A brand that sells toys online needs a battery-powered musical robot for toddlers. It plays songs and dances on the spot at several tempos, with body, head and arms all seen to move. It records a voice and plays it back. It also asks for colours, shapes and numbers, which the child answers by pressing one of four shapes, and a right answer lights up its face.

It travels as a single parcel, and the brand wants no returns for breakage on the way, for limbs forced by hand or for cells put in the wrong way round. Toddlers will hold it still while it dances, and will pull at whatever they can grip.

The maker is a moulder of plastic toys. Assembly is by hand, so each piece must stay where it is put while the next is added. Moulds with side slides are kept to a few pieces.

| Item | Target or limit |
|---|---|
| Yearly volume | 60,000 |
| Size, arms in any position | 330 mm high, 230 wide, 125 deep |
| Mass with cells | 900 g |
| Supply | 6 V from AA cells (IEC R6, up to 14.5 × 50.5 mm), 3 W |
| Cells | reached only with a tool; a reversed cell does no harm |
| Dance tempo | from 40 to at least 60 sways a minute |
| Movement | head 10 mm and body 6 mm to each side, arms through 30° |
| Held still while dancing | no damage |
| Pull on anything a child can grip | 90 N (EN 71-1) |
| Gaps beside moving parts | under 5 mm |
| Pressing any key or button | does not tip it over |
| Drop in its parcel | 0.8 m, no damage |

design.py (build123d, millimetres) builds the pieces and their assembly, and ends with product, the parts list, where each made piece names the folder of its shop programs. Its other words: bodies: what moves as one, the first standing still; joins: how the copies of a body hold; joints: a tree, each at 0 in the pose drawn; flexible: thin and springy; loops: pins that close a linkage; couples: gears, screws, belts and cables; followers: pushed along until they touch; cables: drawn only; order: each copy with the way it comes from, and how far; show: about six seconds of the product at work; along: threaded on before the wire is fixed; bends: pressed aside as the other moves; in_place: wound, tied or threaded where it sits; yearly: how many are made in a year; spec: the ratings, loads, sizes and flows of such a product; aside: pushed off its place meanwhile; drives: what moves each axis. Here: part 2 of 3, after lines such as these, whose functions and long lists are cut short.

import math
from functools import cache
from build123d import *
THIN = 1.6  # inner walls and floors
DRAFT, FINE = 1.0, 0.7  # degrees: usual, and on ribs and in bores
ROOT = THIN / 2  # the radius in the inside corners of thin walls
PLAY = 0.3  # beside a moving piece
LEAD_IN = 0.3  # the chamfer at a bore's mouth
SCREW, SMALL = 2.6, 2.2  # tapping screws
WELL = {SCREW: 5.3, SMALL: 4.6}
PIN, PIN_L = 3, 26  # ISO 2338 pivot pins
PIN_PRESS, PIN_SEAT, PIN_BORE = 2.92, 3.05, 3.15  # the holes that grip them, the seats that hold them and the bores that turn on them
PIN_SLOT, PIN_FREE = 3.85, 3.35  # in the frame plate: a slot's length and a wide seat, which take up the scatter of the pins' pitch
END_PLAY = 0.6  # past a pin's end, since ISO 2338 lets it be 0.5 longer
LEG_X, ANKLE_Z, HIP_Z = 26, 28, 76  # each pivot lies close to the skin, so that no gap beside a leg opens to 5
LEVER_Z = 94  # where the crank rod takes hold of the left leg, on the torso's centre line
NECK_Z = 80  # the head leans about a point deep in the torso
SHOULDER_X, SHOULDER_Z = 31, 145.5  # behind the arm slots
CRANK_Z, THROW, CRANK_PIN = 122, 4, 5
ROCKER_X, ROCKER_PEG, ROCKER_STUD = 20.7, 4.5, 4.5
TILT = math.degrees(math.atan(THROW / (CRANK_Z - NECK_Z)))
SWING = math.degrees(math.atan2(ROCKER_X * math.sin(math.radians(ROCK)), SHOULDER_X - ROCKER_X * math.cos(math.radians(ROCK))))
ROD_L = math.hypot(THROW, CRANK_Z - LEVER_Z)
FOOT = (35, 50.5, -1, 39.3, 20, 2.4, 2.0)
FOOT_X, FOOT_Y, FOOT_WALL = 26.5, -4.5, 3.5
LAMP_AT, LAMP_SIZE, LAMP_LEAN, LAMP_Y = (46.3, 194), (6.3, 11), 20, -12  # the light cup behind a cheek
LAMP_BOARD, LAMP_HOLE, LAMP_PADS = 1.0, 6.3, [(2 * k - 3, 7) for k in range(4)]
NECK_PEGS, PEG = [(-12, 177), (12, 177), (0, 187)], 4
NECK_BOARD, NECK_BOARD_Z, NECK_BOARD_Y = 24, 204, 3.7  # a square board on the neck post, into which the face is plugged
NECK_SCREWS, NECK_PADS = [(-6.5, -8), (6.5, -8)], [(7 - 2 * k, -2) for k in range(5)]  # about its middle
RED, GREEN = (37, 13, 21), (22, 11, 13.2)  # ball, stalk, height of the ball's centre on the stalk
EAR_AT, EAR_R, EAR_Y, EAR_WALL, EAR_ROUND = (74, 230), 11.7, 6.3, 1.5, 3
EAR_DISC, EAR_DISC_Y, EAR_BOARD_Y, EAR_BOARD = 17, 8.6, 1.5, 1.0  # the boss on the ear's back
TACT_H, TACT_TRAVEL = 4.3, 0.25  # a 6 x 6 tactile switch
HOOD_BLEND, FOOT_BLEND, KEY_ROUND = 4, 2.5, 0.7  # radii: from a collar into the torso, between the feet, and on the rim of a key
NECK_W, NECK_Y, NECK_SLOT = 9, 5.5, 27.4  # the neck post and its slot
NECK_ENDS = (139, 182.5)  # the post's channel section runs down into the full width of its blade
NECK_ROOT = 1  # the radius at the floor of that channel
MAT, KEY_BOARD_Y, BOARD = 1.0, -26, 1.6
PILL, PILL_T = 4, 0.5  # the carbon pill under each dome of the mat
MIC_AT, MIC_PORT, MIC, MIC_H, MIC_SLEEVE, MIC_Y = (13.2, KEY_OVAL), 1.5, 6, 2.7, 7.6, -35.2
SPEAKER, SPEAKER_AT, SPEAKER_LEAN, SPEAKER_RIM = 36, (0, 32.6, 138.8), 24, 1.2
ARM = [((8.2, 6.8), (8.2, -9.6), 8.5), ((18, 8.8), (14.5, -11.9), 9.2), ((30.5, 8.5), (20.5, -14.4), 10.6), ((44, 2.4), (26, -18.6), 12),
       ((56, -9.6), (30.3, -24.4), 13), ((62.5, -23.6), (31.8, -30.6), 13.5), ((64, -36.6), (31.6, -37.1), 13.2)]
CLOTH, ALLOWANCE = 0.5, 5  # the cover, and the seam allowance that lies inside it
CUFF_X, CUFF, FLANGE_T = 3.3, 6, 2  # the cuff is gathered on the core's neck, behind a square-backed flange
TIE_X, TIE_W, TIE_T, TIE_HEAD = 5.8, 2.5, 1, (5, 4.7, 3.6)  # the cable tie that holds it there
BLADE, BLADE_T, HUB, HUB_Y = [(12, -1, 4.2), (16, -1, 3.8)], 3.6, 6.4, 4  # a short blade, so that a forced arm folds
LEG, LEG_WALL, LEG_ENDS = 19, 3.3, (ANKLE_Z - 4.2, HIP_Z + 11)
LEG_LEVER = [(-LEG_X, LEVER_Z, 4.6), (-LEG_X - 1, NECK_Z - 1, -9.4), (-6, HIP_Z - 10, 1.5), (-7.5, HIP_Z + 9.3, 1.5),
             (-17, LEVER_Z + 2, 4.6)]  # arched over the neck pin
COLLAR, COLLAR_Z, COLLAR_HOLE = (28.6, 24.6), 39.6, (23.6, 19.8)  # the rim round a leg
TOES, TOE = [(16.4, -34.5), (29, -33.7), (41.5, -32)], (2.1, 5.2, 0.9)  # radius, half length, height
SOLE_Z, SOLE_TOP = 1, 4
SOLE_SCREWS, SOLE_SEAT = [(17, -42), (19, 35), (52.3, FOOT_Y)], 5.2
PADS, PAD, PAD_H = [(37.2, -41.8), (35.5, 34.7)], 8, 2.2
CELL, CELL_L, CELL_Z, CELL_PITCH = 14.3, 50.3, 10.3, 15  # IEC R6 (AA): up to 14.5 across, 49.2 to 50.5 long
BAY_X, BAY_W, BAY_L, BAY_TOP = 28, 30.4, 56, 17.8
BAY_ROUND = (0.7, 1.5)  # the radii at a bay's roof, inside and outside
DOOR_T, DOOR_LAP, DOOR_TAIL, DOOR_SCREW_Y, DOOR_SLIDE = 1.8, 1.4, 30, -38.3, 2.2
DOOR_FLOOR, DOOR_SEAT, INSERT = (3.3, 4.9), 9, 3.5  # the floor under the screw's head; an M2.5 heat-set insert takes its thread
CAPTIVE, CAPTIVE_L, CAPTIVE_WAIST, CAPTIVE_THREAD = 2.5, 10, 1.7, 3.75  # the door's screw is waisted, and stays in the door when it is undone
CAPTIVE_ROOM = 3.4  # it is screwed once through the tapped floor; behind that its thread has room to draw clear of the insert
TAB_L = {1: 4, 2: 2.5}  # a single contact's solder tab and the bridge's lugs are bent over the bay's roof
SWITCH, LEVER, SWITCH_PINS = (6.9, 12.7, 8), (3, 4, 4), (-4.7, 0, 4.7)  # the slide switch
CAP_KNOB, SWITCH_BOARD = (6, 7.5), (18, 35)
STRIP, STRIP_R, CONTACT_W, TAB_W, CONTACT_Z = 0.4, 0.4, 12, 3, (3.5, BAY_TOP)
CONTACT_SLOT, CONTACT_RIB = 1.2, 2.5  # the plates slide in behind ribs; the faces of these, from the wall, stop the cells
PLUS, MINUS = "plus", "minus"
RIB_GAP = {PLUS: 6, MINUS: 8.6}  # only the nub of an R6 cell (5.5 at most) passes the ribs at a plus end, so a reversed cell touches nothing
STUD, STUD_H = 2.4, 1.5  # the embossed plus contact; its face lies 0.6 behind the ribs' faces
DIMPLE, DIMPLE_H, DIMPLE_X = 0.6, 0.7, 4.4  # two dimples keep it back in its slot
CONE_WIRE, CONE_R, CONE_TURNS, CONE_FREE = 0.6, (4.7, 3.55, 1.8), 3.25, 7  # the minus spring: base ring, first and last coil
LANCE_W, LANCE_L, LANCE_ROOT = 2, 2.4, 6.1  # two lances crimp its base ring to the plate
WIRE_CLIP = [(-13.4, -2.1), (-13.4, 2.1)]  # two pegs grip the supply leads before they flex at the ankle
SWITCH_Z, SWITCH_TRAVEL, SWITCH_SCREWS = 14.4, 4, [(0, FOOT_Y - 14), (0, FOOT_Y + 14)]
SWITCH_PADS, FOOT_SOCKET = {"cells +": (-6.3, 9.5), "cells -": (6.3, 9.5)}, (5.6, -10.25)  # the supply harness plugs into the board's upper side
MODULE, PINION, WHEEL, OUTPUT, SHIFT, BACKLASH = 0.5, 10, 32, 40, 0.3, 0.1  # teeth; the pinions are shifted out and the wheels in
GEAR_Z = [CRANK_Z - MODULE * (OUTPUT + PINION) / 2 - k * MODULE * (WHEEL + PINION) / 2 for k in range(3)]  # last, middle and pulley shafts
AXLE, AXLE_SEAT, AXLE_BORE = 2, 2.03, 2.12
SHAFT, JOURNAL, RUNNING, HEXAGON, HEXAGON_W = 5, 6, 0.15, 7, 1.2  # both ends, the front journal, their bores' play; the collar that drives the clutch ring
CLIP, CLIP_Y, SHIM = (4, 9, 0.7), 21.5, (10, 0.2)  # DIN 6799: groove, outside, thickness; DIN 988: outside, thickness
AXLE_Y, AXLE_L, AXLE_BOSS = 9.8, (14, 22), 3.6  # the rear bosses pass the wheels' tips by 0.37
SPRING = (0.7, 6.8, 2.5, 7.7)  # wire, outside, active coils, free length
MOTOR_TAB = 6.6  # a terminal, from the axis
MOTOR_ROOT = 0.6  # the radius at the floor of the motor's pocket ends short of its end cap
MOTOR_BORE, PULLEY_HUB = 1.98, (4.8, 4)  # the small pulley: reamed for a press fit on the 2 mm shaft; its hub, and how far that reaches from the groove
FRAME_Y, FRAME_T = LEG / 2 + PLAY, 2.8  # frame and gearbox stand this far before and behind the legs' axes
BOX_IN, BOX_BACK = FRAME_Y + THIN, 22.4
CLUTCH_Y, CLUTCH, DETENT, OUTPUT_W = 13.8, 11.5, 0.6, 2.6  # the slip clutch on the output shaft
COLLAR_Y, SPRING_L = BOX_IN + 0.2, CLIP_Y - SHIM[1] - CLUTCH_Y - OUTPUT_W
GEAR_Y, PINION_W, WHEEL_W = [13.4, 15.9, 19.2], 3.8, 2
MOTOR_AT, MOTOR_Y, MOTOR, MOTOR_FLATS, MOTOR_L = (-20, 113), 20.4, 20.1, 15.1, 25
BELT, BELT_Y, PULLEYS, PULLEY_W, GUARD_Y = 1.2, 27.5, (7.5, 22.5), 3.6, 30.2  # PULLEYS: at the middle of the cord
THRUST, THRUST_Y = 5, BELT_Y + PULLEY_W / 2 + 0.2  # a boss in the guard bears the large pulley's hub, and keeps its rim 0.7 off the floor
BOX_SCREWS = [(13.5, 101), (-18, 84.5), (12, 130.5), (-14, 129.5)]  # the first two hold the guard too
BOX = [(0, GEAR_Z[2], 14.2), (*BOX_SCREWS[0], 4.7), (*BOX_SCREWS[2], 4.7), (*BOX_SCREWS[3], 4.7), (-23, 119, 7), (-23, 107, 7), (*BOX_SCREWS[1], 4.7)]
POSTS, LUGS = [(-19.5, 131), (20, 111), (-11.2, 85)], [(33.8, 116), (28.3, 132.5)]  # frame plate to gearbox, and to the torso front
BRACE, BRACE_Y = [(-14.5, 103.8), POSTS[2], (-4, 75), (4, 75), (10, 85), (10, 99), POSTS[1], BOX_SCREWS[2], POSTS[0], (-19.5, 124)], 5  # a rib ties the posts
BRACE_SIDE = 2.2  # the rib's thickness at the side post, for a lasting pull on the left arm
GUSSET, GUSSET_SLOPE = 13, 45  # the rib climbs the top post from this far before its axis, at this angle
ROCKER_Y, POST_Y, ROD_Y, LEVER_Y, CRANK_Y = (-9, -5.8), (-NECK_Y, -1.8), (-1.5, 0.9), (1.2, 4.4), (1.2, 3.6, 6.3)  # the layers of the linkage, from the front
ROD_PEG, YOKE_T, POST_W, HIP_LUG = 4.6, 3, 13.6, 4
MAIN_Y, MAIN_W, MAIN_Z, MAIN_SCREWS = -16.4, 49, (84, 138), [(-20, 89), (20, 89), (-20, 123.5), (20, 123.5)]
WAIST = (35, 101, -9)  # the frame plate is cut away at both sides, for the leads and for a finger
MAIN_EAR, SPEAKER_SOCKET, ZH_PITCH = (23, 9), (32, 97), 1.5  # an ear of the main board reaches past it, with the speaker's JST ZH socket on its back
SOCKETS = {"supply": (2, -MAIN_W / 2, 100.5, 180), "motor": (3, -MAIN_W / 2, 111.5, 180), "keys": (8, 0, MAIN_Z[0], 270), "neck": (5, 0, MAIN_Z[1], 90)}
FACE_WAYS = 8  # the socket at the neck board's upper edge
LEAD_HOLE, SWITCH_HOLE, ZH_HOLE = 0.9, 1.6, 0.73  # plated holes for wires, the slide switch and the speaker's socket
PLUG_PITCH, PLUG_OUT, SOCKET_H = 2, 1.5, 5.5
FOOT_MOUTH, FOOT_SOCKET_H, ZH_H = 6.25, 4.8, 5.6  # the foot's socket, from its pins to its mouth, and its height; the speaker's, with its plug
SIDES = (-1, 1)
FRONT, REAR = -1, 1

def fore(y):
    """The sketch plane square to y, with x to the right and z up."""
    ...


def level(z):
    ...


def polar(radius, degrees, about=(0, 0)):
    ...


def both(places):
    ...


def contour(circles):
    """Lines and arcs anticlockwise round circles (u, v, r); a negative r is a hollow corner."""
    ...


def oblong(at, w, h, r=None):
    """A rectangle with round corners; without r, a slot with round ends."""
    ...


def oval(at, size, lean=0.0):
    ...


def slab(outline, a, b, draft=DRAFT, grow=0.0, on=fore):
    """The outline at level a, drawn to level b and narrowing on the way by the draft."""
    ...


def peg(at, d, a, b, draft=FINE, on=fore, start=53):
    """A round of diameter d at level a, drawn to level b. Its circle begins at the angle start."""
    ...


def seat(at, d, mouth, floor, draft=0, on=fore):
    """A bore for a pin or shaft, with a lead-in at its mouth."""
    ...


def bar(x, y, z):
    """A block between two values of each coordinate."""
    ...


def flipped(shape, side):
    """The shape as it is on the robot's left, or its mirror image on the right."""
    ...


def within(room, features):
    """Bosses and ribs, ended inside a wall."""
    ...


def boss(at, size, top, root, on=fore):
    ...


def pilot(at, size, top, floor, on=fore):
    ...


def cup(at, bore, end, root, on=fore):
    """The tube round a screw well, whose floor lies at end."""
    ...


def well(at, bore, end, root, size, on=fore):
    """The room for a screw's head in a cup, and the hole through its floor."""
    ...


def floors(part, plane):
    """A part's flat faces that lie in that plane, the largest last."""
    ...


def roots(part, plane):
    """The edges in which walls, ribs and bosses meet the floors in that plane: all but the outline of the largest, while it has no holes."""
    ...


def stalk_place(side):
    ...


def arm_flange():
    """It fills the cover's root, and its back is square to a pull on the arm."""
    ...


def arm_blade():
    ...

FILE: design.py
def make_arm_core():
    fork = lambda r: polar(r, 180 - SWING)
    with BuildPart() as core:
        add([arm_blade(), arm_flange(), peg((0, 0), CUFF, 0, ARM[0][0][0] + 1, 0, Plane.YZ.offset)])
        add([peg((0, 0), HUB, 0, half * HUB_Y) for half in SIDES])
        add(slab(contour([(0, 0, 3), (*fork(10.3), 5)]), -BLADE_T / 2, BLADE_T / 2, 0))
        add([seat((0, 0), PIN_BORE, half * HUB_Y, 0) for half in SIDES], mode=Mode.SUBTRACT)
        add([slab(oblong((TIE_X, 0), 5, 2.2, 0.6), half * 0.9, half * HUB_Y, -DRAFT) for half in SIDES], mode=Mode.SUBTRACT)  # cores the neck out
        add(slab(contour([(*fork(r), ROCKER_PEG / 2 + 0.03) for r in (9.9, 20)]), -HUB_Y, HUB_Y, 0), mode=Mode.SUBTRACT)
    return core.part


# ---- Legs and feet
def leg_bores():
    middle = sum(LEG_ENDS) / 2
    return [peg((0, 0), LEG - 2 * LEG_WALL + 0.4, end, middle, FINE, level) for end in LEG_ENDS]


def lever_step():
    """The room for the rod's lower eye, before the lever."""
    return bar((-LEG_X - 10, 7.5 - LEG_X), (0, LEVER_Y[0]), (HIP_Z, LEVER_Z + 10))


def make_leg(driven):
    """The ankle pin is pressed through it, and it turns on the hip pin."""
    with BuildPart() as leg:
        with BuildSketch(level(LEG_ENDS[0])):
            Circle(LEG / 2)
        extrude(amount=LEG_ENDS[1] - LEG_ENDS[0])
        chamfer(leg.edges().sort_by(Axis.Z)[0], 2 * LEAD_IN)
        if driven:  # the lever that the crank rod works, thicker toward its root
            add(slab(contour(LEG_LEVER), 0, LEVER_Y[1], FINE) - lever_step())
            add(peg((-LEG_X, LEVER_Z), ROD_PEG, LEVER_Y[0], ROD_Y[0], 0))
            chamfer(leg.edges().filter_by(GeomType.CIRCLE).group_by(Axis.Y)[0], LEAD_IN)
        add(leg_bores(), mode=Mode.SUBTRACT)
        add([seat((0, z), d, half * LEG / 2, 0) for z, d in ((ANKLE_Z, PIN_PRESS), (HIP_Z, PIN_BORE)) for half in SIDES], mode=Mode.SUBTRACT)
    return leg.part


@cache
def feet_body(grow=0.0):
    """Both domes, run together."""
    a, b, middle, up, _, n, _ = FOOT
    sections = []
    for angle in (0, 11, 22, 33, 44, 55, 66, 76, 85):
        z = SOLE_Z + (middle + up + grow - SOLE_Z) * math.sin(math.radians(angle))
        share = (1 - ((z - middle) / (up + grow)) ** n) ** (1 / n)
        sections.append(level(z) * oval((FOOT_X, FOOT_Y), ((a + grow) * share, (b + grow) * share))())
    dome = Solid.make_loft(sections)
    return dome.fuse(dome.mirror(Plane.YZ)).clean().solid()


def foot_height(at, grow=0.0):
    a, b, middle, up, _, n, _ = FOOT
    return middle + (up + grow) * (1 - math.hypot((abs(at[0]) - FOOT_X) / (a + grow), (at[1] - FOOT_Y) / (b + grow)) ** n) ** (1 / n)


def toe(at):
    """A raised mark that lies along the dome's slope."""
    point = lambda x, y: Vector(x, y, foot_height((x, y)))
    here = point(*at)
    across, along = point(at[0] + 0.1, at[1]) - here, point(at[0], at[1] + 0.1) - here
    normal = across.cross(along).normalized()
    long, sunk = TOE[1], TOE[0] - TOE[2]
    half = Face(Wire([Edge.make_three_point_arc((long, 0), (0, TOE[0]), (-long, 0)), Edge.make_line((-long, 0), (long, 0))]))
    spindle = Solid.revolve(half, 360, Axis.X).rotate(Axis.X, -90)
    return Plane(here - normal * sunk, x_dir=along, z_dir=normal) * spindle


def make_feet():
    legs = both([(LEG_X, 0)])
    with BuildPart() as feet:
        add(feet_body())
        fillet([e for e in feet.edges() if abs((e @ 0.5).X) < 0.01 and (e @ 0.5).Z > SOLE_Z + 1], FOOT_BLEND)
        add([slab(oblong(at, *COLLAR), 32, COLLAR_Z, 3, 0.3, level) for at in legs])
        fillet(feet.edges().group_by(Axis.Z)[-1], 0.9)
        add([toe(at) for at in both(TOES)])
        add(feet_body(-FOOT_WALL), mode=Mode.SUBTRACT)
        # Ribs keep the ankle pins down
        ribs = [slab(oblong((x, half * 11.3), 8, 1.8, 0.5), ANKLE_Z + PIN / 2 + 0.1, 40, -FINE, on=level) for x, _ in legs for half in SIDES]
        add(within(feet_body(-FOOT_WALL / 2), ribs + [boss(at, SCREW, SOLE_SEAT, 40, level) for at in both(SOLE_SCREWS)]))
        add([slab(oblong(at, *COLLAR_HOLE), 30, 42, FINE, 0.1, level) for at in legs], mode=Mode.SUBTRACT)
        add([pilot(at, SCREW, SOLE_SEAT, SOLE_SEAT + 10, level) for at in both(SOLE_SCREWS)], mode=Mode.SUBTRACT)
    return feet.part


def door_outline(slide=0.0):
    """About the bay's centre line; with slide, the room that the door moves in."""
    w, front = BAY_W / 2 + DOOR_LAP, FOOT_Y - BAY_L / 2 - DOOR_LAP - slide
    return contour([(w - 2, front + 2, 2), (w - 2, DOOR_TAIL - 2, 2), (2 - w, DOOR_TAIL - 2, 2), (2 - w, front + 2, 2),
                    (-7, front - 2.5, -2.5), (0, DOOR_SCREW_Y - slide, 4.4), (7, front - 2.5, -2.5)])


def bay_room():
    return slab(oblong((0, FOOT_Y), BAY_W, BAY_L, 0.8), BAY_TOP, SOLE_Z, -FINE, on=level)


def bay_hollows():
    """What is cut from below for one bay: rebate, cell room and the pocket for the door's screw cup."""
    return [slab(door_outline(DOOR_SLIDE), SOLE_Z, SOLE_Z + DOOR_T, 0, 0.2, level), bay_room(),
            slab(oblong((0, DOOR_SCREW_Y - DOOR_SLIDE / 2), 8.2, 8.2 + DOOR_SLIDE), DOOR_SEAT, SOLE_Z, -FINE, on=level)]


def bay():
    """One cell bay with its ankle saddles and the ribs that carry them to its walls, before it is hollowed."""
    top, ledge = BAY_TOP + THIN, SOLE_Z + DOOR_T + THIN
    pocket = oblong((0, DOOR_SCREW_Y - DOOR_SLIDE / 2), 11.2, 11.2 + DOOR_SLIDE)
    saddles = [slab(oblong((LEG_X - BAY_X, half * (FRAME_Y + 2.5)), 6.8, 5, 0.6), ANKLE_Z + PIN / 2, BAY_TOP, -FINE, on=level)
               + slab(oblong((0, half * 11), BAY_W + THIN, THIN, 0.5), ANKLE_Z - PIN, BAY_TOP, -FINE, on=level) for half in SIDES]
    with BuildPart() as block:
        add([slab(door_outline(DOOR_SLIDE), SOLE_Z + 1, ledge, 0, 1.4, level), slab(pocket, SOLE_Z + 1, ledge, 0, 1, level)])
        add(slab(oblong((0, FOOT_Y), BAY_W, BAY_L, 0.8), SOLE_Z + 1, top, FINE, THIN + 0.2, level))
        add(slab(pocket, SOLE_Z + 1, DOOR_SEAT + 1.3, FINE, on=level))
        fillet(roots(block, level(ledge)), ROOT)
        fillet(block.edges().group_by(Axis.Z)[-1], BAY_ROUND[1])
        add(saddles)
        fillet(block.edges(Select.NEW), ROOT)
        add(peg((0, DOOR_SCREW_Y), 7, DOOR_SEAT + 6.5, DOOR_SEAT, -FINE, level))
    return block.part


def contact_ribs(y, poles):
    """The three ribs before an end wall at y; the poles of its two contacts set the gaps between them."""
    edges = [-BAY_W / 2 - 0.6] + [x + side * RIB_GAP[pole] / 2 for x, pole in zip(contact_places(2), poles) for side in SIDES] + [BAY_W / 2 + 0.6]
    middle = y + math.copysign((CONTACT_SLOT + CONTACT_RIB) / 2, FOOT_Y - y)
    return [slab(oblong(((a + b) / 2, middle), b - a, CONTACT_RIB - CONTACT_SLOT, 0.3), CELL_Z - 4, BAY_TOP + 0.5, -FINE, on=level)
            for a, b in zip(edges[::2], edges[1::2])]


def make_sole():
    rear, front, saddle = FOOT_Y + BAY_L / 2, FOOT_Y - BAY_L / 2, LEG_X - BAY_X
    ribs = contact_ribs(rear, (PLUS, MINUS)) + contact_ribs(front, (MINUS, PLUS))
    cuts = [slab(oblong((0, DOOR_TAIL - 2.1), 9, 4.6, 0.5), SOLE_Z, 6, 0, on=level), peg((0, DOOR_SCREW_Y), INSERT, DOOR_SEAT, DOOR_SEAT + 5.2, 0, level),
            slab(oblong((saddle, ANKLE_Z + 5), PIN_BORE, 10 + PIN_BORE), -PIN_L / 2 - END_PLAY, PIN_L / 2 + END_PLAY, 0),
            slab(contour([(saddle, ANKLE_Z + 1.2, PIN / 2), (saddle, ANKLE_Z + 5, 4.2)]), -PIN_L / 2 - END_PLAY, PIN_L / 2 + END_PLAY, 0),  # leads the pin in
            *[slab(oblong((saddle, half * (PIN_L / 2 - 0.5)), PIN, 2, 0.4), ANKLE_Z, BAY_TOP + THIN, FINE, on=level) for half in SIDES],  # cores the saddles out
            *[bar((x - TAB_W / 2 - 0.1, x + TAB_W / 2 + 0.1), (y, y + math.copysign(1.1, FOOT_Y - y)), (BAY_TOP - 0.1, BAY_TOP + 2)) for x in contact_places(2)
              for y in (front, rear)]]
    wide = (CONTACT_W + CELL_PITCH) / 2 + 0.1
    square_ends = bay_room() & bar((-wide, wide), (front - 1, rear + 1), (CELL_Z, BAY_TOP + 1))  # where the contacts' shoulders bear on the roof
    place = lambda shapes: [flipped(shape.translate((BAY_X, 0, 0)), side) for side in SIDES for shape in shapes]
    with BuildPart() as sole:
        with BuildSketch(level(SOLE_Z)):
            with Locations(*both([(FOOT_X, FOOT_Y)])):
                Ellipse(FOOT[0] - FOOT_WALL - 0.35, FOOT[1] - FOOT_WALL - 0.45)
        extrude(amount=SOLE_TOP - SOLE_Z)
        add(place([bay()]) + [cup(at, WELL[SCREW], SOLE_SEAT, SOLE_Z + 1, level) for at in both(SOLE_SCREWS)])
        add([boss(at, SMALL, SWITCH_Z, SOLE_Z + 1, level) for at in SWITCH_SCREWS] + [peg(at, 1.8, BAY_TOP + 5, BAY_TOP + 1, -FINE, level) for at in WIRE_CLIP])
        add(place(bay_hollows()), mode=Mode.SUBTRACT)
        fillet(floors(sole, level(BAY_TOP)).edges(), BAY_ROUND[0])
        add(place([square_ends]), mode=Mode.SUBTRACT)
        add([rib.translate((side * BAY_X, 0, 0)) for side in SIDES for rib in ribs])
        add(place(cuts) + [cut for at in both(SOLE_SCREWS) for cut in well(at, WELL[SCREW], SOLE_SEAT, 0, SCREW, level)], mode=Mode.SUBTRACT)
        add([peg(at, PAD + 0.4, SOLE_Z, PAD_H, 0, level) for at in both(PADS)]
            + [pilot(at, SMALL, SWITCH_Z, SOLE_TOP, level) for at in SWITCH_SCREWS], mode=Mode.SUBTRACT)
        add(slab(oblong((0, FOOT_Y), CAP_KNOB[0] + 0.5, CAP_KNOB[1] + SWITCH_TRAVEL + 2 * PLAY, 1), SOLE_Z, SOLE_TOP, 0, on=level), mode=Mode.SUBTRACT)
    return sole.part


def make_cell_door(hole=CAPTIVE):
    top, ledge = SOLE_Z + DOOR_T, SOLE_Z + DOOR_T + THIN + 0.1
    with BuildPart() as door:
        add([slab(door_outline(), SOLE_Z, top, 0, on=level), cup((0, DOOR_SCREW_Y), 5.1, DOOR_SEAT, top - 0.5, level)])
        add([bar((-4, 4), (DOOR_TAIL - 1.8, DOOR_TAIL), (top, ledge)), bar((-4, 4), (DOOR_TAIL - 1.8, DOOR_TAIL + 2), (ledge, ledge + 1.4))])  # hooks over the sole
        add([peg((0, DOOR_SCREW_Y), 5.3, SOLE_Z, DOOR_FLOOR[0], 0, level), peg((0, DOOR_SCREW_Y), CAPTIVE_ROOM, DOOR_SEAT, DOOR_FLOOR[1], FINE, level)],
            mode=Mode.SUBTRACT)
        add(peg((0, DOOR_SCREW_Y), hole, *DOOR_FLOOR, 0, level), mode=Mode.SUBTRACT)  # tapped M2.5: the screw's waist turns in it, and its thread can't drop out
    return door.part


def make_switch_cap():
    with BuildPart() as cap:
        with BuildSketch(level(SOLE_TOP + 0.1)):
            RectangleRounded(CAP_KNOB[0] + 3.5, CAP_KNOB[1] + 2 * SWITCH_TRAVEL + 1, 1.5)
        extrude(amount=SWITCH_Z - SWITCH[2] - SOLE_TOP - 0.25)
        with BuildSketch(level(SOLE_TOP + 0.1)):
            RectangleRounded(*CAP_KNOB, 1)
        extrude(amount=SOLE_Z - SOLE_TOP - 0.3, taper=DRAFT)
        with BuildSketch(level(SWITCH_Z - SWITCH[2] - LEVER[2] - 0.1)):
            Rectangle(LEVER[0] + 0.05, LEVER[1] + 0.05)
        extrude(amount=5, taper=-DRAFT, mode=Mode.SUBTRACT)
    return cap.part


def foot_pins():
    return [(FOOT_SOCKET[0] + side * PLUG_PITCH / 2, FOOT_SOCKET[1]) for side in SIDES]


def make_switch_board():
    """Its switch faces the floor."""
    with BuildPart() as board:
        with BuildSketch():
            RectangleRounded(*SWITCH_BOARD, 2)
            with Locations(*[(x, y - FOOT_Y) for x, y in SWITCH_SCREWS]):
                Circle(SMALL / 2 + 0.1, mode=Mode.SUBTRACT)
            with Locations(*SWITCH_PADS.values(), *foot_pins()):
                Circle(LEAD_HOLE / 2, mode=Mode.SUBTRACT)
            with Locations(*[(0, y) for y in SWITCH_PINS]):
                Circle(SWITCH_HOLE / 2, mode=Mode.SUBTRACT)
        extrude(amount=BOARD)
    return board.part


def strip_section(z, way, bends):
    """Bent strip seen from the side, from the plate at height z onward. u points to the cell, v up."""
    here, left, right = (STRIP / 2, z), [], []
    for angle, straight in bends:
        hand = math.copysign(1, angle)
        centre = polar(STRIP_R + STRIP / 2, way + 90 * hand, here)
        for edges, r in ((left, STRIP_R + STRIP * (hand < 0)), (right, STRIP_R + STRIP * (hand > 0))):
            points = [polar(r, way - 90 * hand + angle * t, centre) for t in (0, 0.5, 1)]
            edges += [Edge.make_three_point_arc(*points), Edge.make_line(points[2], polar(straight, way + angle, points[2]))]
        way += angle
        here = polar(straight, way, polar(STRIP_R + STRIP / 2, way - 90 * hand, centre))
    return Face(Wire([*left, *right, Edge.make_line(left[0] @ 0, right[0] @ 0), Edge.make_line(left[-1] @ 1, right[-1] @ 1)]))


def contact_places(count):
    return [CELL_PITCH * (k - (count - 1) / 2) for k in range(count)]


def tab_top(count, bent):
    """Where a tab's bend begins, or where it ends while it is still straight."""
    return BAY_TOP + THIN - STRIP_R + (0 if bent else (STRIP_R + STRIP / 2) * math.pi / 2 + TAB_L[count])


def emboss(at, d, high, y):
    """A dome with a flat top of diameter d and walls at 45 degrees, on the plane at y."""
    return peg(at, d + 2 * high, y, y + high, 45)


def lance(x, way):
    """A tab above (1) or below (-1) the cell's axis, stepped up over the spring's base ring, and the window that it was cut from."""
    root, step = CELL_Z + way * LANCE_ROOT, STRIP + CONE_WIRE
    reach, knee = LANCE_L - step * (math.sqrt(2) - 1), STRIP / 2 * math.tan(math.radians(22.5))
    side = [(0, -0.2), (0, knee), (step, step + knee), (step, reach), (step + STRIP, reach), (step + STRIP, step - knee), (STRIP, -knee), (STRIP, -0.2)]
    tab = Face(Plane.YZ.offset(x - LANCE_W / 2) * Wire.make_polygon([(y, root - way * along) for y, along in side]))
    return Solid.extrude(tab, (LANCE_W, 0, 0)), bar((x - LANCE_W / 2, x + LANCE_W / 2), (0, STRIP), (root, root - way * LANCE_L))


def make_contact(poles, bent=True):
    """A plate for one cell, with a solder tab, or for two, which it bridges. It lies on y = 0, the cells toward +y."""
    count = len(poles)
    with BuildPart() as contact:
        with BuildSketch(Plane.XZ):
            with Locations((0, CONTACT_Z[0])):
                Rectangle(CONTACT_W + CELL_PITCH * (count - 1), CONTACT_Z[1] - CONTACT_Z[0], align=(Align.CENTER, Align.MIN))
            with Locations(*[(x, CELL_Z) for x in contact_places(count)]):
                Rectangle(TAB_W, tab_top(count, bent) - CELL_Z, align=(Align.CENTER, Align.MIN))
        extrude(amount=-STRIP)
        for x, pole in zip(contact_places(count), poles):
            if pole == PLUS:
                domes = [((x, CELL_Z), STUD, STUD_H)] + [((x + side * DIMPLE_X, CELL_Z), DIMPLE, DIMPLE_H) for side in SIDES]
                add([emboss(*dome, STRIP) for dome in domes])
                add([emboss(*dome, 0) for dome in domes], mode=Mode.SUBTRACT)
            else:
                tabs, windows = zip(*(lance(x, way) for way in SIDES))
                add(windows, mode=Mode.SUBTRACT)
                add(tabs)
            if bent:
                extrude(Plane.YZ.offset(x) * strip_section(tab_top(count, bent), 90, [(-90, TAB_L[count])]), TAB_W / 2, both=True)
    return contact.part

# ---- Drive
def gear_outline(teeth, shift):
    """Involute teeth of 20 degrees. A wheel has a tooth on the y axis, a pinion a gap."""
    pitch, pressure = MODULE * teeth / 2, math.radians(20)
    base, root, tip = pitch * math.cos(pressure), pitch - MODULE * (1.25 - shift), pitch + MODULE * (0.95 + shift)
    involute = lambda r: math.tan(a := math.acos(min(base / r, 1))) - a
    half = lambda r: math.degrees((MODULE * (math.pi / 2 + 2 * shift * math.tan(pressure)) - BACKLASH / 2) / (2 * pitch) + involute(pitch) - involute(r))
    low, step, edges = max(base, root), 360 / teeth, []
    flank = [low, (low + tip) / 2, tip]
    for k in range(teeth):
        at = 90 + step * (k + 0.5 * (teeth == PINION))
        edges += [Edge.make_three_point_arc(*(polar(r, at + side * half(r)) for r in flank)) for side in SIDES]
        edges += [Edge.make_line(polar(tip, at - half(tip)), polar(tip, at + half(tip))),
                  Edge.make_line(polar(root, at + half(root)), polar(root, at + step - half(root)))]
        if root < base:
            edges += [Edge.make_line(polar(root, at + side * half(root)), polar(low, at + side * half(low))) for side in SIDES]
    return Face(Wire(edges))


def teeth(count, a, b):
    return Solid.extrude(level(a) * gear_outline(count, SHIFT if count == PINION else -SHIFT), (0, 0, b - a))


def make_cluster_gear():
    with BuildPart() as gear:
        add([teeth(PINION, 0, PINION_W), teeth(WHEEL, PINION_W, PINION_W + WHEEL_W)])
        Hole(AXLE_BORE / 2)
        chamfer(gear.faces().sort_by(Axis.Z)[0].inner_wires().edges(), LEAD_IN / 2)
    return gear.part


def detents(z, grow=0.0):
    """Six radial ridges that carry the torque and ride out when the limbs are forced."""
    ridge = Face(Plane.YZ.offset(3.4 - grow) * Wire.make_polygon([(-0.9 - grow, z), (0.9 + grow, z), (0.45 + grow, z + DETENT + grow),
                                                                  (-0.45 - grow, z + DETENT + grow)]))
    return [Solid.extrude(ridge, (2 + 2 * grow, 0, 0)).rotate(Axis.Z, 60 * k) for k in range(6)]


def make_output_gear():
    with BuildPart() as gear:
        add(teeth(OUTPUT, 0, OUTPUT_W))
        add(detents(0, 0.03), mode=Mode.SUBTRACT)
        Hole((SHAFT + RUNNING) / 2)
    return gear.part


def make_clutch_ring():
    """It rests on the shaft's hexagon, which drives it."""
    face = COLLAR_Y - CLUTCH_Y
    with BuildPart() as ring:
        with BuildSketch():
            Circle(CLUTCH / 2)
            Circle((SHAFT + RUNNING) / 2, mode=Mode.SUBTRACT)
        extrude(amount=face)
        with BuildSketch(level(face)):
            RegularPolygon((HEXAGON + 0.1) / 2, 6, major_radius=False)
        extrude(amount=HEXAGON_W, mode=Mode.SUBTRACT)
        chamfer(ring.faces().sort_by(Axis.Z)[0].inner_wires().edges(), LEAD_IN)
        add(detents(0))
    return ring.part


def make_clutch_spring():
    with BuildPart() as spring:
        with BuildSketch():
            Circle(SPRING[1] / 2)
            Circle(SPRING[1] / 2 - SPRING[0], mode=Mode.SUBTRACT)
        extrude(amount=SPRING_L)
    return spring.part


def shaft_profile():
    """The headed shape, with the hexagon's corners as a round: crank seat, journal, collar, and the plain end for the clutch."""
    r, j, c = SHAFT / 2, JOURNAL / 2, HEXAGON / math.sqrt(3)
    start, shoulder, end = (y - COLLAR_Y for y in (CRANK_Y[0] + 0.2, CRANK_Y[2], BOX_BACK + THIN))
    return [(0, start), (r - LEAD_IN, start), (r, start + LEAD_IN), (r, shoulder), (j, shoulder), (j, 0), (c, 0), (c, HEXAGON_W), (r, HEXAGON_W),
            (r, end - LEAD_IN), (r - LEAD_IN, end), (0, end)]


def clip_groove():
    return CLIP_Y - COLLAR_Y - 0.04, CLIP_Y - COLLAR_Y + CLIP[2]


def make_output_shaft():
    """z = 0 is the hexagon's face toward the front bearing."""
    with BuildPart() as shaft:
        with BuildSketch(Plane.XZ):
            Polygon(*shaft_profile(), align=None)
        revolve(axis=Axis.Z)
        with BuildSketch():
            Circle(HEXAGON)
            RegularPolygon(HEXAGON / 2, 6, major_radius=False, mode=Mode.SUBTRACT)
        extrude(amount=HEXAGON_W, mode=Mode.SUBTRACT)
        add(make_ring(CLIP[0], JOURNAL, *clip_groove()), mode=Mode.SUBTRACT)
    return shaft.part


def make_crank():
    """It is pressed on the shaft's knurl, up to the journal's shoulder."""
    disc, hub = (y - CRANK_Y[0] for y in CRANK_Y[1:])
    with BuildPart() as crank:
        with BuildSketch():
            Circle(THROW + CRANK_PIN / 2 + 0.6)
        extrude(amount=disc)
        add([peg((0, 0), SHAFT + 4, disc, hub, 2 * DRAFT, level), peg((THROW, 0), CRANK_PIN, 0, ROCKER_Y[0] - CRANK_Y[0], DRAFT, level)])
        chamfer(crank.edges().group_by(Axis.Z)[0], 0.4)
        add(seat((0, 0), SHAFT - 0.08, hub, 0, on=level), mode=Mode.SUBTRACT)
    return crank.part


def pulley_rim(d):
    """A rim with a vee of 60 degrees in which the cord's middle lies at diameter d, as points from its lower face to its upper one."""
    r, slope = d / 2, math.tan(math.radians(30))
    floor, top = r - 0.75, r + 0.6
    wide = lambda at: (at - r + BELT) * slope
    return [(top, -PULLEY_W / 2), (top, -wide(top)), (floor, -wide(floor)), (floor, wide(floor)), (top, wide(top)), (top, PULLEY_W / 2)]


def make_motor_pulley():
    r, hub, end = MOTOR_BORE / 2, PULLEY_HUB[0] / 2, -PULLEY_HUB[1]
    with BuildPart() as pulley:
        with BuildSketch(Plane.XZ):
            Polygon((r, end + LEAD_IN), (r + LEAD_IN, end), (hub, end), (hub, -PULLEY_W / 2), *pulley_rim(PULLEYS[0]), (r, PULLEY_W / 2), align=None)
        revolve(axis=Axis.Z)
    return pulley.part


def make_pulley_pinion():
    """The large pulley, moulded in one with the first pinion."""
    web, rim = -PULLEY_W / 2 + THIN, PULLEYS[1] / 2 - 2.2
    with BuildPart() as pulley:
        with BuildSketch(Plane.XZ):
            Polygon((0, -PULLEY_W / 2), *pulley_rim(PULLEYS[1]), (rim, PULLEY_W / 2), (rim - 0.2, web), (THRUST / 2 + 0.2, web),
                    (THRUST / 2, PULLEY_W / 2), (0, PULLEY_W / 2), align=None)
        revolve(axis=Axis.Z)
        add([teeth(PINION, GEAR_Y[2] - BELT_Y, BOX_BACK - BELT_Y), peg((0, 0), 6.6, BOX_BACK - BELT_Y, -PULLEY_W / 2, 0, level)])
        Hole(AXLE_BORE / 2)
    return pulley.part


def motor_outline():
    """The can of a size 130 motor, its flats upright."""
    def wire(grow=0.0):
        r, x = MOTOR / 2 + grow, MOTOR_FLATS / 2 + grow
        z = math.sqrt(r * r - x * x)
        edges = [Edge.make_line((x, -z), (x, z)), Edge.make_three_point_arc((x, z), (0, r), (-x, z)), Edge.make_line((-x, z), (-x, -z)),
                 Edge.make_three_point_arc((-x, -z), (0, -r), (x, -z))]
        return Wire(edges).translate((*MOTOR_AT, 0))
    return wire


def pivots():
    return [(-LEG_X, HIP_Z), (LEG_X, HIP_Z), (0, NECK_Z)]


def motor_pocket():
    pocket = slab(motor_outline(), MOTOR_Y - MOTOR_L, BOX_IN, -FINE, 0.08)
    return pocket.fillet(MOTOR_ROOT, pocket.edges().group_by(Axis.Y)[0])


def front_bearing(grow=0.0):
    return seat((0, CRANK_Z), JOURNAL + RUNNING + 2 * grow, BOX_IN, CRANK_Y[2] + 0.2)


def post_gusset():
    """A ramp on the rib, which braces the top post against a side push on the head."""
    way = math.degrees(math.atan2(BOX_SCREWS[2][1] - POSTS[0][1], BOX_SCREWS[2][0] - POSTS[0][0]))
    (x, z), (u, v), (out, ahead) = polar(GUSSET, way, POSTS[0]), polar(1, way), polar(1, 90 - GUSSET_SLOPE)
    rib = slab(contour([(*POSTS[0], THIN / 2), (*BOX_SCREWS[2], THIN / 2)]), BRACE_Y, -FRAME_Y, FINE)
    return rib.split(Plane((x, BRACE_Y, z), z_dir=(u * out, -ahead, v * out)), Keep.BOTTOM)


def make_gearbox_front():
    """The plate that carries the motor and the axles. The hip and neck pins are pressed into it, down to their floors."""
    end = MOTOR_Y - MOTOR_L
    plate = contour([(LEG_X, HIP_Z, HIP_LUG), (*POSTS[1], 4.5), BOX[2], (*POSTS[0], 4.2), (*BOX[4][:2], 7.6), (-LEG_X, HIP_Z, HIP_LUG)])
    with BuildPart() as box:
        add([slab(plate, BOX_IN, FRAME_Y, 0), slab(motor_outline(), end - THIN, FRAME_Y, -FINE, 1.45)])
        fillet(box.edges().group_by(Axis.Y)[0], MOTOR_ROOT + 1.4)
        add([boss(at, SCREW, -FRAME_Y, FRAME_Y) for at in POSTS] + [peg((0, CRANK_Z), JOURNAL + 3.6, CRANK_Y[2] + 0.2, FRAME_Y, -FINE)])
        add([slab(contour([(*at, (BRACE_SIDE if at == POSTS[1] else THIN) / 2) for at in ends]), BRACE_Y, FRAME_Y, -FINE) for ends in zip(BRACE, BRACE[1:])])
        add([peg(at, 6, PIN_L / 2 + 1.3, BOX_IN, -FINE) for at in pivots()] + [peg((0, z), 4.4, y - 0.2, BOX_IN, -FINE) for z, y in zip(GEAR_Z, GEAR_Y)])
        add([peg((0, z), AXLE_BOSS, AXLE_Y - 1, FRAME_Y, 0) for z in GEAR_Z])
        fillet(roots(box, fore(FRAME_Y)) + roots(box, fore(BOX_IN)), ROOT)
        add(post_gusset())
        add([boss(at, SCREW, BOX_BACK, BOX_IN) for at in BOX_SCREWS])  # square at the root, where they locate the rear half's rim
        add([motor_pocket(), peg(MOTOR_AT, 6.4, end, end - THIN, 0), front_bearing()], mode=Mode.SUBTRACT)
        add([slab(oblong((MOTOR_AT[0], MOTOR_AT[1] + side * MOTOR_TAB), 5, 3), end, end - THIN, 0) for side in SIDES], mode=Mode.SUBTRACT)
        add([seat(at, PIN_PRESS, FRAME_Y, PIN_L / 2) for at in pivots()]
            + [seat((0, z), AXLE_SEAT, y - 0.2, AXLE_Y) for z, y in zip(GEAR_Z, GEAR_Y)], mode=Mode.SUBTRACT)
        add([cut for at in POSTS for cut in (pilot(at, SCREW, -FRAME_Y, -1), peg(at, 3, BOX_IN, 0.6))]
            + [pilot(at, SCREW, BOX_BACK, BOX_IN) for at in BOX_SCREWS], mode=Mode.SUBTRACT)
    return box.part


def make_gearbox_rear():
    back, floor = BOX_BACK + THIN, AXLE_Y + AXLE_L[0] + END_PLAY
    axles = [((0, z), y + PINION_W + WHEEL_W + 0.2) for z, y in zip(GEAR_Z[:2], GEAR_Y)]
    with BuildPart() as box:
        add(slab(contour(BOX), BOX_IN, back, FINE))
        add(slab(contour(BOX), BOX_IN, BOX_BACK, FINE, -THIN), mode=Mode.SUBTRACT)
        add([peg(MOTOR_AT, 9.6, MOTOR_Y, BOX_BACK, 0)] + [peg(at, AXLE_BOSS, mouth, floor + 1, 0) for at, mouth in axles])
        add([peg(MOTOR_AT, 6.2, MOTOR_Y, back, 0), seat((0, CRANK_Z), SHAFT + RUNNING, BOX_BACK, back), peg((0, GEAR_Z[2]), 7.6, BOX_BACK, back, 0)],
            mode=Mode.SUBTRACT)
        add([seat(at, AXLE_SEAT, mouth, floor) for at, mouth in axles]
            + [peg(at, SCREW + 0.25, BOX_BACK, back, 0) for at in BOX_SCREWS], mode=Mode.SUBTRACT)
    return box.part


def make_belt_guard():
    base, axle, floor = BOX_BACK + THIN, (0, GEAR_Z[2]), AXLE_Y + AXLE_L[1] + END_PLAY
    outline, wall = contour([(*axle, 14.1), (*MOTOR_AT, 6.6)]), 1.4
    with BuildPart() as guard:
        add(slab(outline, base, GUARD_Y + wall, DRAFT))
        fillet(guard.edges().group_by(Axis.Y)[-1], ROOT + wall)
        add([slab(contour([(*at, 3.6), (*axle, 6)]), base, base + THIN, 0) for at in BOX_SCREWS[:2]])
        add(slab(outline, base, GUARD_Y, DRAFT, -wall), mode=Mode.SUBTRACT)
        fillet(floors(guard, fore(GUARD_Y)).edges(), ROOT)
        add(peg(axle, THRUST, THRUST_Y, floor + 1.1, 0))
        add([seat(axle, AXLE_SEAT, THRUST_Y, floor)] + [peg(at, SCREW + 0.25, base, base + THIN, 0) for at in BOX_SCREWS[:2]], mode=Mode.SUBTRACT)
    return guard.part


def rocker_bearing(grow=0.0):
    """An open bore with a wide funnel, through which the rocker's stud is seen."""
    at, mouth, d = (0, SHOULDER_Z), ROCKER_Y[0] - 0.1, ROCKER_STUD + RUNNING + 2 * grow
    return peg(at, d, mouth, -FRAME_Y - FRAME_T, 0).fuse(peg(at, d + 1.2, mouth, mouth - 1, 45))


def make_frame_plate():
    """The left hip pin locates it, the right one clocks it in a slot, and the neck pin has room. It carries the shoulder rocker and the main board."""
    front, rocker, floor = -FRAME_Y - FRAME_T, (0, SHOULDER_Z), -PIN_L / 2 - END_PLAY
    left = [(LEG_X, HIP_Z, HIP_LUG), WAIST, (*LUGS[0], 3.4), (*LUGS[1], 3.6)]
    outline = contour([*left, (*rocker, 5.5), *[(-x, z, r) for x, z, r in left[::-1]]])
    right_hip, left_hip, neck = pivots()
    slot = oblong(right_hip, PIN_SLOT, PIN_SEAT)
    with BuildPart() as frame:
        add(slab(outline, -FRAME_Y, front, 0))
        add([slab(slot, floor - 1.2, front, -FINE, 1.5), peg(left_hip, 6, floor - 1.2, front, -FINE), peg(neck, PIN_FREE + 3, floor - 1.2, front, -FINE)])
        add([boss(at, SMALL, MAIN_Y, front) for at in MAIN_SCREWS])
        add(peg(rocker, 8, -FRAME_Y, ROCKER_Y[0] - 0.1, 0))
        add([slab(slot, -FRAME_Y, floor, 0), slab(slot, -FRAME_Y, -FRAME_Y - 2 * LEAD_IN, 45, LEAD_IN)], mode=Mode.SUBTRACT)
        add([seat(left_hip, PIN_SEAT, -FRAME_Y, floor), seat(neck, PIN_FREE, -FRAME_Y, floor)], mode=Mode.SUBTRACT)
        add([pilot(at, SMALL, MAIN_Y, -FRAME_Y) for at in MAIN_SCREWS], mode=Mode.SUBTRACT)
        add([peg(at, SCREW + 0.25, -FRAME_Y, front, 0) for at in POSTS + both(LUGS)] + [rocker_bearing()], mode=Mode.SUBTRACT)
    return frame.part


def crank_slot(z, layer, grow=0.0):
    """A slot through a layer of the linkage, 0.2 wider than the tapered crank pin, with a lead-in at its back."""
    front, back = layer
    outline = oblong((0, z), CRANK_PIN + 0.2 - 2 * (CRANK_Y[0] - back) * math.tan(math.radians(DRAFT)), 2 * THROW + CRANK_PIN + 1)
    return slab(outline, back, front, DRAFT, grow).fuse(slab(outline, back, back - 2 * LEAD_IN, 45, grow + LEAD_IN))


def neck_channel():
    low, high = NECK_ENDS
    channel = slab(oblong((0, (low + high) / 2), NECK_W - 3.6, high - low - 4, 1.5), -NECK_Y - 1, NECK_Y - 2, DRAFT)
    return channel.fillet(NECK_ROOT, channel.edges().group_by(Axis.Y)[-1])


def make_neck_post():
    face, yoke, (low, high) = POST_Y[1], POST_Y[1] + YOKE_T, NECK_ENDS
    neck, belly, chest = oblong((0, (low + high) / 2), NECK_W, high - low, 2.5), (0, CRANK_Z, POST_W / 2), (0, SHOULDER_Z, POST_W / 2)
    screws = [(x, NECK_BOARD_Z + z) for x, z in NECK_SCREWS]
    with BuildPart() as post:
        add(slab(contour([(0, NECK_Z, 4.6), belly, chest, (0, 155, NECK_W / 2 - 0.1), chest, belly]), face, POST_Y[0], DRAFT))
        add([slab(neck, face, half * NECK_Y, DRAFT) for half in SIDES])
        add([peg((0, NECK_Z), 6.6, face, half * (FRAME_Y - 0.2), DRAFT) for half in SIDES])
        add(slab(contour([(*at, 4.4) for at in NECK_PEGS[:2]] + [(*at, 3.2) for at in screws[::-1]]), face, yoke, 0))
        add([peg(at, PEG - 0.05, a, b) for at in NECK_PEGS for a, b in ((face, face - 6), (yoke, yoke + 6))])
        add([boss(at, SMALL, NECK_BOARD_Y, yoke) for at in screws])
        add([neck_channel(), crank_slot(CRANK_Z, POST_Y), seat((0, NECK_Z), PIN_BORE, FRAME_Y - 0.2, -FRAME_Y)], mode=Mode.SUBTRACT)
        add([peg((0, NECK_Z), PIN + 0.5, -FRAME_Y, -NECK_Y, DRAFT)] + [pilot(at, SMALL, NECK_BOARD_Y, face) for at in screws], mode=Mode.SUBTRACT)
    return post.part


def make_rocker():
    """About its stud. The crank pin swings its tail, and its pegs work the forks of the arms."""
    tail, (front, back) = CRANK_Z - SHOULDER_Z, ROCKER_Y
    with BuildPart() as rocker:
        add(slab(contour([(0, tail - THROW - 0.5, 5), (9.3, -8.6, -4), (ROCKER_X, 0, 3.6), (0, 0, 5), (-ROCKER_X, 0, 3.6), (-9.3, -8.6, -4)]), back, front, FINE))
        add([peg((side * ROCKER_X, 0), ROCKER_PEG, back, BLADE_T / 2 + 0.6) for side in SIDES] + [peg((0, 0), ROCKER_STUD, front, -FRAME_Y - FRAME_T - 1, 0.5)])
        chamfer(rocker.edges().group_by(Axis.Y)[0] + rocker.edges().group_by(Axis.Y)[-1], 0.4)
        add(crank_slot(tail, ROCKER_Y), mode=Mode.SUBTRACT)
    return rocker.part


def make_crank_rod():
    """From the crank pin, at the origin, down to the leg's lever. The neck post keeps it on both."""
    low, (front, back) = (0, -ROD_L), ROD_Y
    with BuildPart() as rod:
        add(slab(contour([(0, 0, 4.6), (*low, 4.3)]), front, back, 0))
        add([seat((0, 0), CRANK_PIN + 0.1, back, front), seat(low, ROD_PEG + RUNNING, back, front)], mode=Mode.SUBTRACT)
    return rod.part


# ---- Bought parts
def turned(points):
    with BuildPart() as part:
        with BuildSketch(Plane.XZ):
            Polygon(*points, align=None)
        revolve(axis=Axis.Z)
    return part.part


def make_screw(d, length, tapping=True):
    """Pan head with a cross recess."""
    head, high = (0.95 * d, 0.83 * d) if tapping else (d, 0.84 * d)
    tip = [(0.1 * d, -length), (d / 2, 0.8 * d - length)] if tapping else [(d / 2, -length)]
    with BuildPart() as screw:
        add(turned([(0, -length), *tip, (d / 2, 0), (head, 0), (head, 0.58 * high), (0.66 * head, high), (0, high)]))
        with Locations((0, 0, high)):
            Box(d, 0.22 * d, high, mode=Mode.SUBTRACT)
            Box(0.22 * d, d, high, mode=Mode.SUBTRACT)
    return screw.part


def make_captive_screw():
    with BuildPart() as screw:
        add(make_screw(CAPTIVE, CAPTIVE_L, False))
        add(make_ring(CAPTIVE_WAIST, CAPTIVE + 1, CAPTIVE_THREAD - CAPTIVE_L, 0), mode=Mode.SUBTRACT)
    return screw.part


def make_clip():
    """An E-clip, open toward +x."""
    groove, outside, thick = CLIP
    with BuildPart() as clip:
        with BuildSketch():
            Circle(outside / 2)
            Circle(groove / 2, mode=Mode.SUBTRACT)
            Rectangle(outside, 0.84 * groove, align=(Align.MIN, Align.CENTER), mode=Mode.SUBTRACT)
        extrude(amount=thick)
    return clip.part


def make_cable_tie():
    """Drawn tight round the cuff, about the x axis, with its head on top and its tail cut off."""
    r, (long, wide, high) = CUFF / 2 + CLOTH, TIE_HEAD
    with BuildPart() as tie:
        with BuildSketch(Plane.YZ):
            Circle(r + TIE_T)
            Rectangle(r + TIE_T, r + TIE_T, align=Align.MIN)
            Circle(r, mode=Mode.SUBTRACT)
            Rectangle(r, r, align=Align.MIN, mode=Mode.SUBTRACT)
        extrude(amount=TIE_W / 2, both=True)
        with Locations((0, r + TIE_T / 2, r + high / 2)):
            Box(wide, long, high)
    return tie.part


def make_cell_spring():
    base, first, last = CONE_R
    rise, flat, cone = BAY_L - CELL_L - 2 * STRIP - STUD_H + 0.2 - CONE_WIRE, 360, 360 * CONE_TURNS
    coil = [(*polar(base - (base - first) * max(a - 240, 0) / 120, 60 + a), 0) for a in range(0, flat, 30)]
    coil += [(*polar(first - (first - last) * a / cone, 60 + a), rise * min(a / (cone - 90), 1)) for a in range(0, round(cone) + 1, 30)]
    path = Edge.make_spline([Vector(x, y, z + CONE_WIRE / 2) for x, y, z in coil])
    with BuildPart() as spring:
        with BuildSketch(Plane(path @ 0, z_dir=path % 0)):
            Circle(CONE_WIRE / 2)
        sweep(path=path, is_frenet=True)
    return spring.part


def make_pin(d, length):
    c = d / 10
    return turned([(0, 0), (d / 2 - c, 0), (d / 2, c), (d / 2, length - c), (d / 2 - c, length), (0, length)])


def make_ring(bore, d, a, b):
    return turned([(bore / 2, a), (d / 2, a), (d / 2, b), (bore / 2, b)])


def make_cell():
    r, top = CELL / 2, CELL_L - 1.2
    return turned([(0, 0), (r - 0.4, 0), (r, 0.5), (r, top - 0.5), (r - 0.4, top), (2.55, top), (2.55, CELL_L), (0, CELL_L)])


def make_pill():
    return turned([(0, 0), (PILL / 2, 0), (PILL / 2, PILL_T), (0, PILL_T)])


def make_pad():
    return turned([(0, -PAD_H), (0.42 * PAD, -PAD_H), (PAD / 2, 0), (0, 0)])


def make_motor():
    """Its face lies on z = 0, its terminals along x."""
    with BuildPart() as motor:
        for width, top, length in ((MOTOR, 0, MOTOR_L - 5), (MOTOR - 1, 5 - MOTOR_L, 5)):
            with BuildSketch(level(top)):
                Circle(width / 2)
                Rectangle(width + 1, MOTOR_FLATS + width - MOTOR, mode=Mode.INTERSECT)
            extrude(amount=-length)
        fillet(motor.faces().sort_by(Axis.Z)[-1].edges(), 0.9)
        add([peg((0, 0), 6.1, 0, 1.6, 0, level), peg((0, 0), 6.1, -MOTOR_L, -MOTOR_L - 1.5, 0, level)])
        add([bar((side * MOTOR_TAB - 0.2, side * MOTOR_TAB + 0.2), (-1, 1), (-MOTOR_L, -MOTOR_L - 3)) for side in SIDES])
        Cylinder(1.02, 5.2, mode=Mode.SUBTRACT)
    return motor.part


def make_motor_shaft():
    return turned([(0, -2.5), (1, -2.5), (1, 8.8), (0.8, 9), (0, 9)])


def make_capacitor():
    """A ceramic disc behind the motor, its legs bent out to the terminals. It shares the motor's origin."""
    z = -MOTOR_L - 2.7
    with BuildPart() as capacitor:
        with Locations((0, 0, z - 0.3)):
            Cylinder(2.25, 2.2)
        fillet(capacitor.edges().filter_by(GeomType.CIRCLE), 0.8)
        with Locations((0, 0, z)):
            Cylinder(0.25, 2 * MOTOR_TAB - 0.4, rotation=(0, 90, 0))
    return capacitor.part


def make_belt():
    """Round the motor pulley at the origin and the large one on the x axis."""
    path = contour([(0, 0, PULLEYS[0] / 2), (math.dist(MOTOR_AT, (0, GEAR_Z[2])), 0, PULLEYS[1] / 2)])()
    with BuildPart() as belt:
        with BuildSketch(Plane(path @ 0, z_dir=path % 0)):
            Circle(BELT / 2)
        sweep(path=path)
    return belt.part


def make_speaker():
    """The rim's front lies on z = 0, the terminals at -y."""
    r = SPEAKER / 2
    with BuildPart() as speaker:
        add(turned([(0, -5.5), (7.5, -5.5), (8, -5), (8, -3.5), (14.9, -3.5), (15.3, -SPEAKER_RIM), (r, -SPEAKER_RIM), (r, 0), (r - 2.4, 0), (r - 2.4, -0.45),
                    (12.3, -0.45), (5.8, -2.15), (3, -1.1), (0, -0.7)]))
        add(bar((-3, 3), (-14.2, -8.3), (-4.1, -3.5)))
    return speaker.part


def make_microphone():
    with BuildPart() as microphone:
        add(turned([(0, 0), (MIC / 2, 0), (MIC / 2, MIC_H), (2.2, MIC_H), (2.2, MIC_H + 0.2), (0, MIC_H + 0.2)]))
        add([peg((side * 1.1, 0), 1.3, 0, -0.2, 0, level) for side in SIDES])
    return microphone.part


def make_tact_body():
    with BuildPart() as body:
        add([bar((-3, 3), (-3, 3), (0, 3.5))] + [bar((-4.5, 4.5), (y - 0.35, y + 0.35), (0, 0.3)) for y in (-2.25, 2.25)])
        add(peg((0, 0), 3.7, 3.5, 2.2, 0, level), mode=Mode.SUBTRACT)
    return body.part


def make_tact_button():
    return turned([(0, 2.7), (1.75, 2.7), (1.75, TACT_H - 0.15), (1.6, TACT_H), (0, TACT_H)])


def make_switch_body():
    """It stands on z = 0, and its lever slides along y."""
    with BuildPart() as body:
        Box(*SWITCH, align=(Align.CENTER, Align.CENTER, Align.MIN))
        with Locations((0, 0, SWITCH[2])):
            Box(LEVER[0] + 0.2, LEVER[1] + SWITCH_TRAVEL + 0.2, 2, mode=Mode.SUBTRACT)
        with Locations(*[(0, y, -1.2) for y in SWITCH_PINS]):
            Box(0.4, 1.2, 4)
    return body.part


def make_switch_lever():
    with BuildPart() as lever:
        with Locations((0, 0, SWITCH[2] - 0.95)):
            Box(LEVER[0], LEVER[1], LEVER[2] + 0.95, align=(Align.CENTER, Align.CENTER, Align.MIN))
    return lever.part


def make_connector(ways):
    """A JST PH side-entry socket with its keyed plug; the mouth lies at x = -0.6 and faces +x."""
    wide = PLUG_PITCH * (ways - 1) / 2
    with BuildPart() as connector:
        add([bar((-6.6, -0.6), (-wide - 2.95, wide + 2.95), (0, SOCKET_H)), bar((-0.6, PLUG_OUT), (-wide - 1.9, wide + 1.9), (0.6, SOCKET_H - 0.4))])
        add([bar((-9.2, -6.6), (y - 0.25, y + 0.25), (0, 0.5)) for y in (PLUG_PITCH * k - wide for k in range(ways))])
    return connector.part


def make_foot_connector():
    """A JST PH side-entry socket for plated holes, with its keyed plug. Its pins stand on the y axis, and its mouth faces +x."""
    with BuildPart() as connector:
        add([bar((-1.35, FOOT_MOUTH), (-2.95, 2.95), (0, FOOT_SOCKET_H)), bar((FOOT_MOUTH, FOOT_MOUTH + PLUG_OUT), (-2.9, 2.9), (0.3, FOOT_SOCKET_H))])
        add([peg((0, side * PLUG_PITCH / 2), 0.6, 0, -3.4, 0, level) for side in SIDES])
    return connector.part


def make_speaker_connector():
    """A JST ZH top-entry socket with its keyed plug. Its pins stand on the y axis."""
    with BuildPart() as connector:
        add([bar((-1.3, 2.2), (-2.25, 2.25), (0, 4.5)), bar((-1.2, 1.4), (-2, 2), (4.5, ZH_H))])
        add([peg((0, side * ZH_PITCH / 2), 0.5, 0, -2.7, 0, level) for side in SIDES])
    return connector.part


def aim(origin, z, x=None):
    return Plane(origin, x_dir=x or ((1, 0, 0) if z[0] == 0 else (0, 1, 0)), z_dir=z).location


def on_y(at, y, way=REAR, x=None):
    """A piece whose own z points along y."""
    return aim((at[0], y, at[1]), (0, way, 0), x)


def on_z(at, z, way=1):
    return aim((*at, z), (0, 0, way))


HEAD_PLACE = Pos(0, 0, NECK_Z) * Rot(0, TILT, 0) * Pos(0, 0, -NECK_Z)
ARM_PLACES = {1: Pos(SHOULDER_X, 0, SHOULDER_Z), -1: Pos(-SHOULDER_X, 0, SHOULDER_Z) * Rot(0, 2 * SWING, 0) * Rot(0, 0, 180)}
BALL_PLACES = {side: HEAD_PLACE * stalk_place(side) * Pos(0, 0, ball[2]) for side, ball in ((-1, RED), (1, GREEN))}
EAR_PLACES = {side: HEAD_PLACE * on_y((side * EAR_AT[0], EAR_AT[1]), EAR_BOARD_Y + EAR_BOARD, FRONT, (side, 0, 0)) for side in SIDES}
LAMP_PLACES = {side: HEAD_PLACE * on_y((side * LAMP_AT[0], LAMP_AT[1]), LAMP_Y + LAMP_BOARD, FRONT) * Rot(0, 0, -side * LAMP_LEAN) for side in SIDES}
SWITCH_PLACE = aim((0, FOOT_Y, SWITCH_Z + BOARD), (0, 0, -1), (-1, 0, 0))
MOTOR_PLACE = on_y(MOTOR_AT, MOTOR_Y, REAR, (0, 0, 1))
MIC_PLACE = on_y(MIC_AT, MIC_Y + MIC_H + 0.8, FRONT)
NECK_PLACE = HEAD_PLACE * on_y((0, NECK_BOARD_Z), NECK_BOARD_Y, REAR, (-1, 0, 0))
SOCKET_PLACES = {name: on_y((x, z), MAIN_Y - BOARD, FRONT) * Rot(0, 0, angle) for name, (_, x, z, angle) in SOCKETS.items()}
FACE_SOCKET_PLACE = NECK_PLACE * Pos(0, NECK_BOARD / 2, BOARD) * Rot(0, 0, 90)
FOOT_SOCKET_PLACE = SWITCH_PLACE * aim((*FOOT_SOCKET, 0), (0, 0, -1), (0, 1, 0))
SPEAKER_SOCKET_PLACE = on_y(SPEAKER_SOCKET, MAIN_Y)
CELL_X, CELL_WAYS = [side * BAY_X + x for side in SIDES for x in contact_places(2)], (REAR, FRONT, REAR, FRONT)  # the way that each plus pole points
CRANK_AT = (0, CRANK_Z)
RAINBOW = ("brown", "red", "orange", "yellow", "green", "blue", "purple", "grey")  # the wires of an eight-way harness


def point(place, *local):
    return tuple(round(v, 2) for v in (place * Pos(*local)).position)


def plug_way(name, k):
    """Where lead k leaves a plug, and a point straight ahead of it."""
    body, place, ways = ("head", FACE_SOCKET_PLACE, FACE_WAYS) if name == "face" else ("torso", SOCKET_PLACES[name], SOCKETS[name][0])
    return [(body, point(place, out, PLUG_PITCH * (k - (ways - 1) / 2), SOCKET_H / 2)) for out in (PLUG_OUT, PLUG_OUT + 1.5)]


def lead(d, colour, way):
    """A stranded wire through points (body, place)."""
    at = [Vector(place) for _, place in way]
    steps = [(b - a).normalized() for a, b in zip(at, at[1:])]
    ways = [steps[0], *((a + b).normalized() for a, b in zip(steps, steps[1:])), steps[-1]]
    return {"d": d, "finish": f"{colour} plastic",
            "through": [[body, [round(v, 2) for v in place], [round(v, 3) for v in along]] for (body, place), along in zip(way, ways)]}


def on(body, *places):
    return [(body, place) for place in places]


def cell_leads():
    """A link puts the two bays in series, and two leads go to the switch board."""
    tail = FOOT_Y + BAY_L / 2 - TAB_L[1]
    tab = lambda x: (x, tail, BAY_TOP + THIN + STRIP + 0.6)
    half = [(12, tail - 6, 21.3), (21, tail - 3.3, 21.3), (29, tail - 2.5, 21)]
    link = [*[(-x, y, z) for x, y, z in half[::-1]], (0, tail - 14, 19.8), *half]
    yield lead(1.2, "yellow", on("base", tab(CELL_X[0]), *link, tab(CELL_X[3])))
    for name, side, cell, colour in (("cells +", 1, 2, "red"), ("cells -", -1, 1, "black")):
        x, y, z = point(SWITCH_PLACE, *SWITCH_PADS[name], 0)
        way = [tab(CELL_X[cell]), (side * 15, tail - 1.5, 20.7), (side * 8.8, tail - 6.5, 20.8), (x, y + 2.5, z + 3.5), (x, y, z)]
        yield lead(1.2, colour, on("base", *way))


def supply_leads():
    """A harness with a plug at each end, from the switch board up the right leg. It is laid in the leg before the two pins cross it."""
    for k, colour in enumerate(("red", "black")):
        y = 0.6 - 1.2 * k
        plug = [point(FOOT_SOCKET_PLACE, FOOT_MOUTH + PLUG_OUT + out, PLUG_PITCH * (k - 0.5), FOOT_SOCKET_H / 2) for out in (0, 1.5)]
        foot = on("base", *plug, (-6.6 - 1.4 * k, 1.5 * y - 1.9, 19.6), (-11.5, y, 20.2), (-14.5, y, 20.2), (-18, y, 20.3))
        leg = on("right leg", (-22.5, y, 25), (-22.5, y, 33), (-26, y, 52), (-30.2, y, 72), (-30.2, y, 85))
        torso = on("torso", (-30, y - 2, 93 + y), (-31.5, -9, 97 + y), (-33.3, -14.5, 99 + 1.5 * y), (-31.8, -19, 100.2 + 1.6 * y))
        yield lead(1.2, colour, foot + leg + torso + plug_way("supply", 1 - k)[::-1])
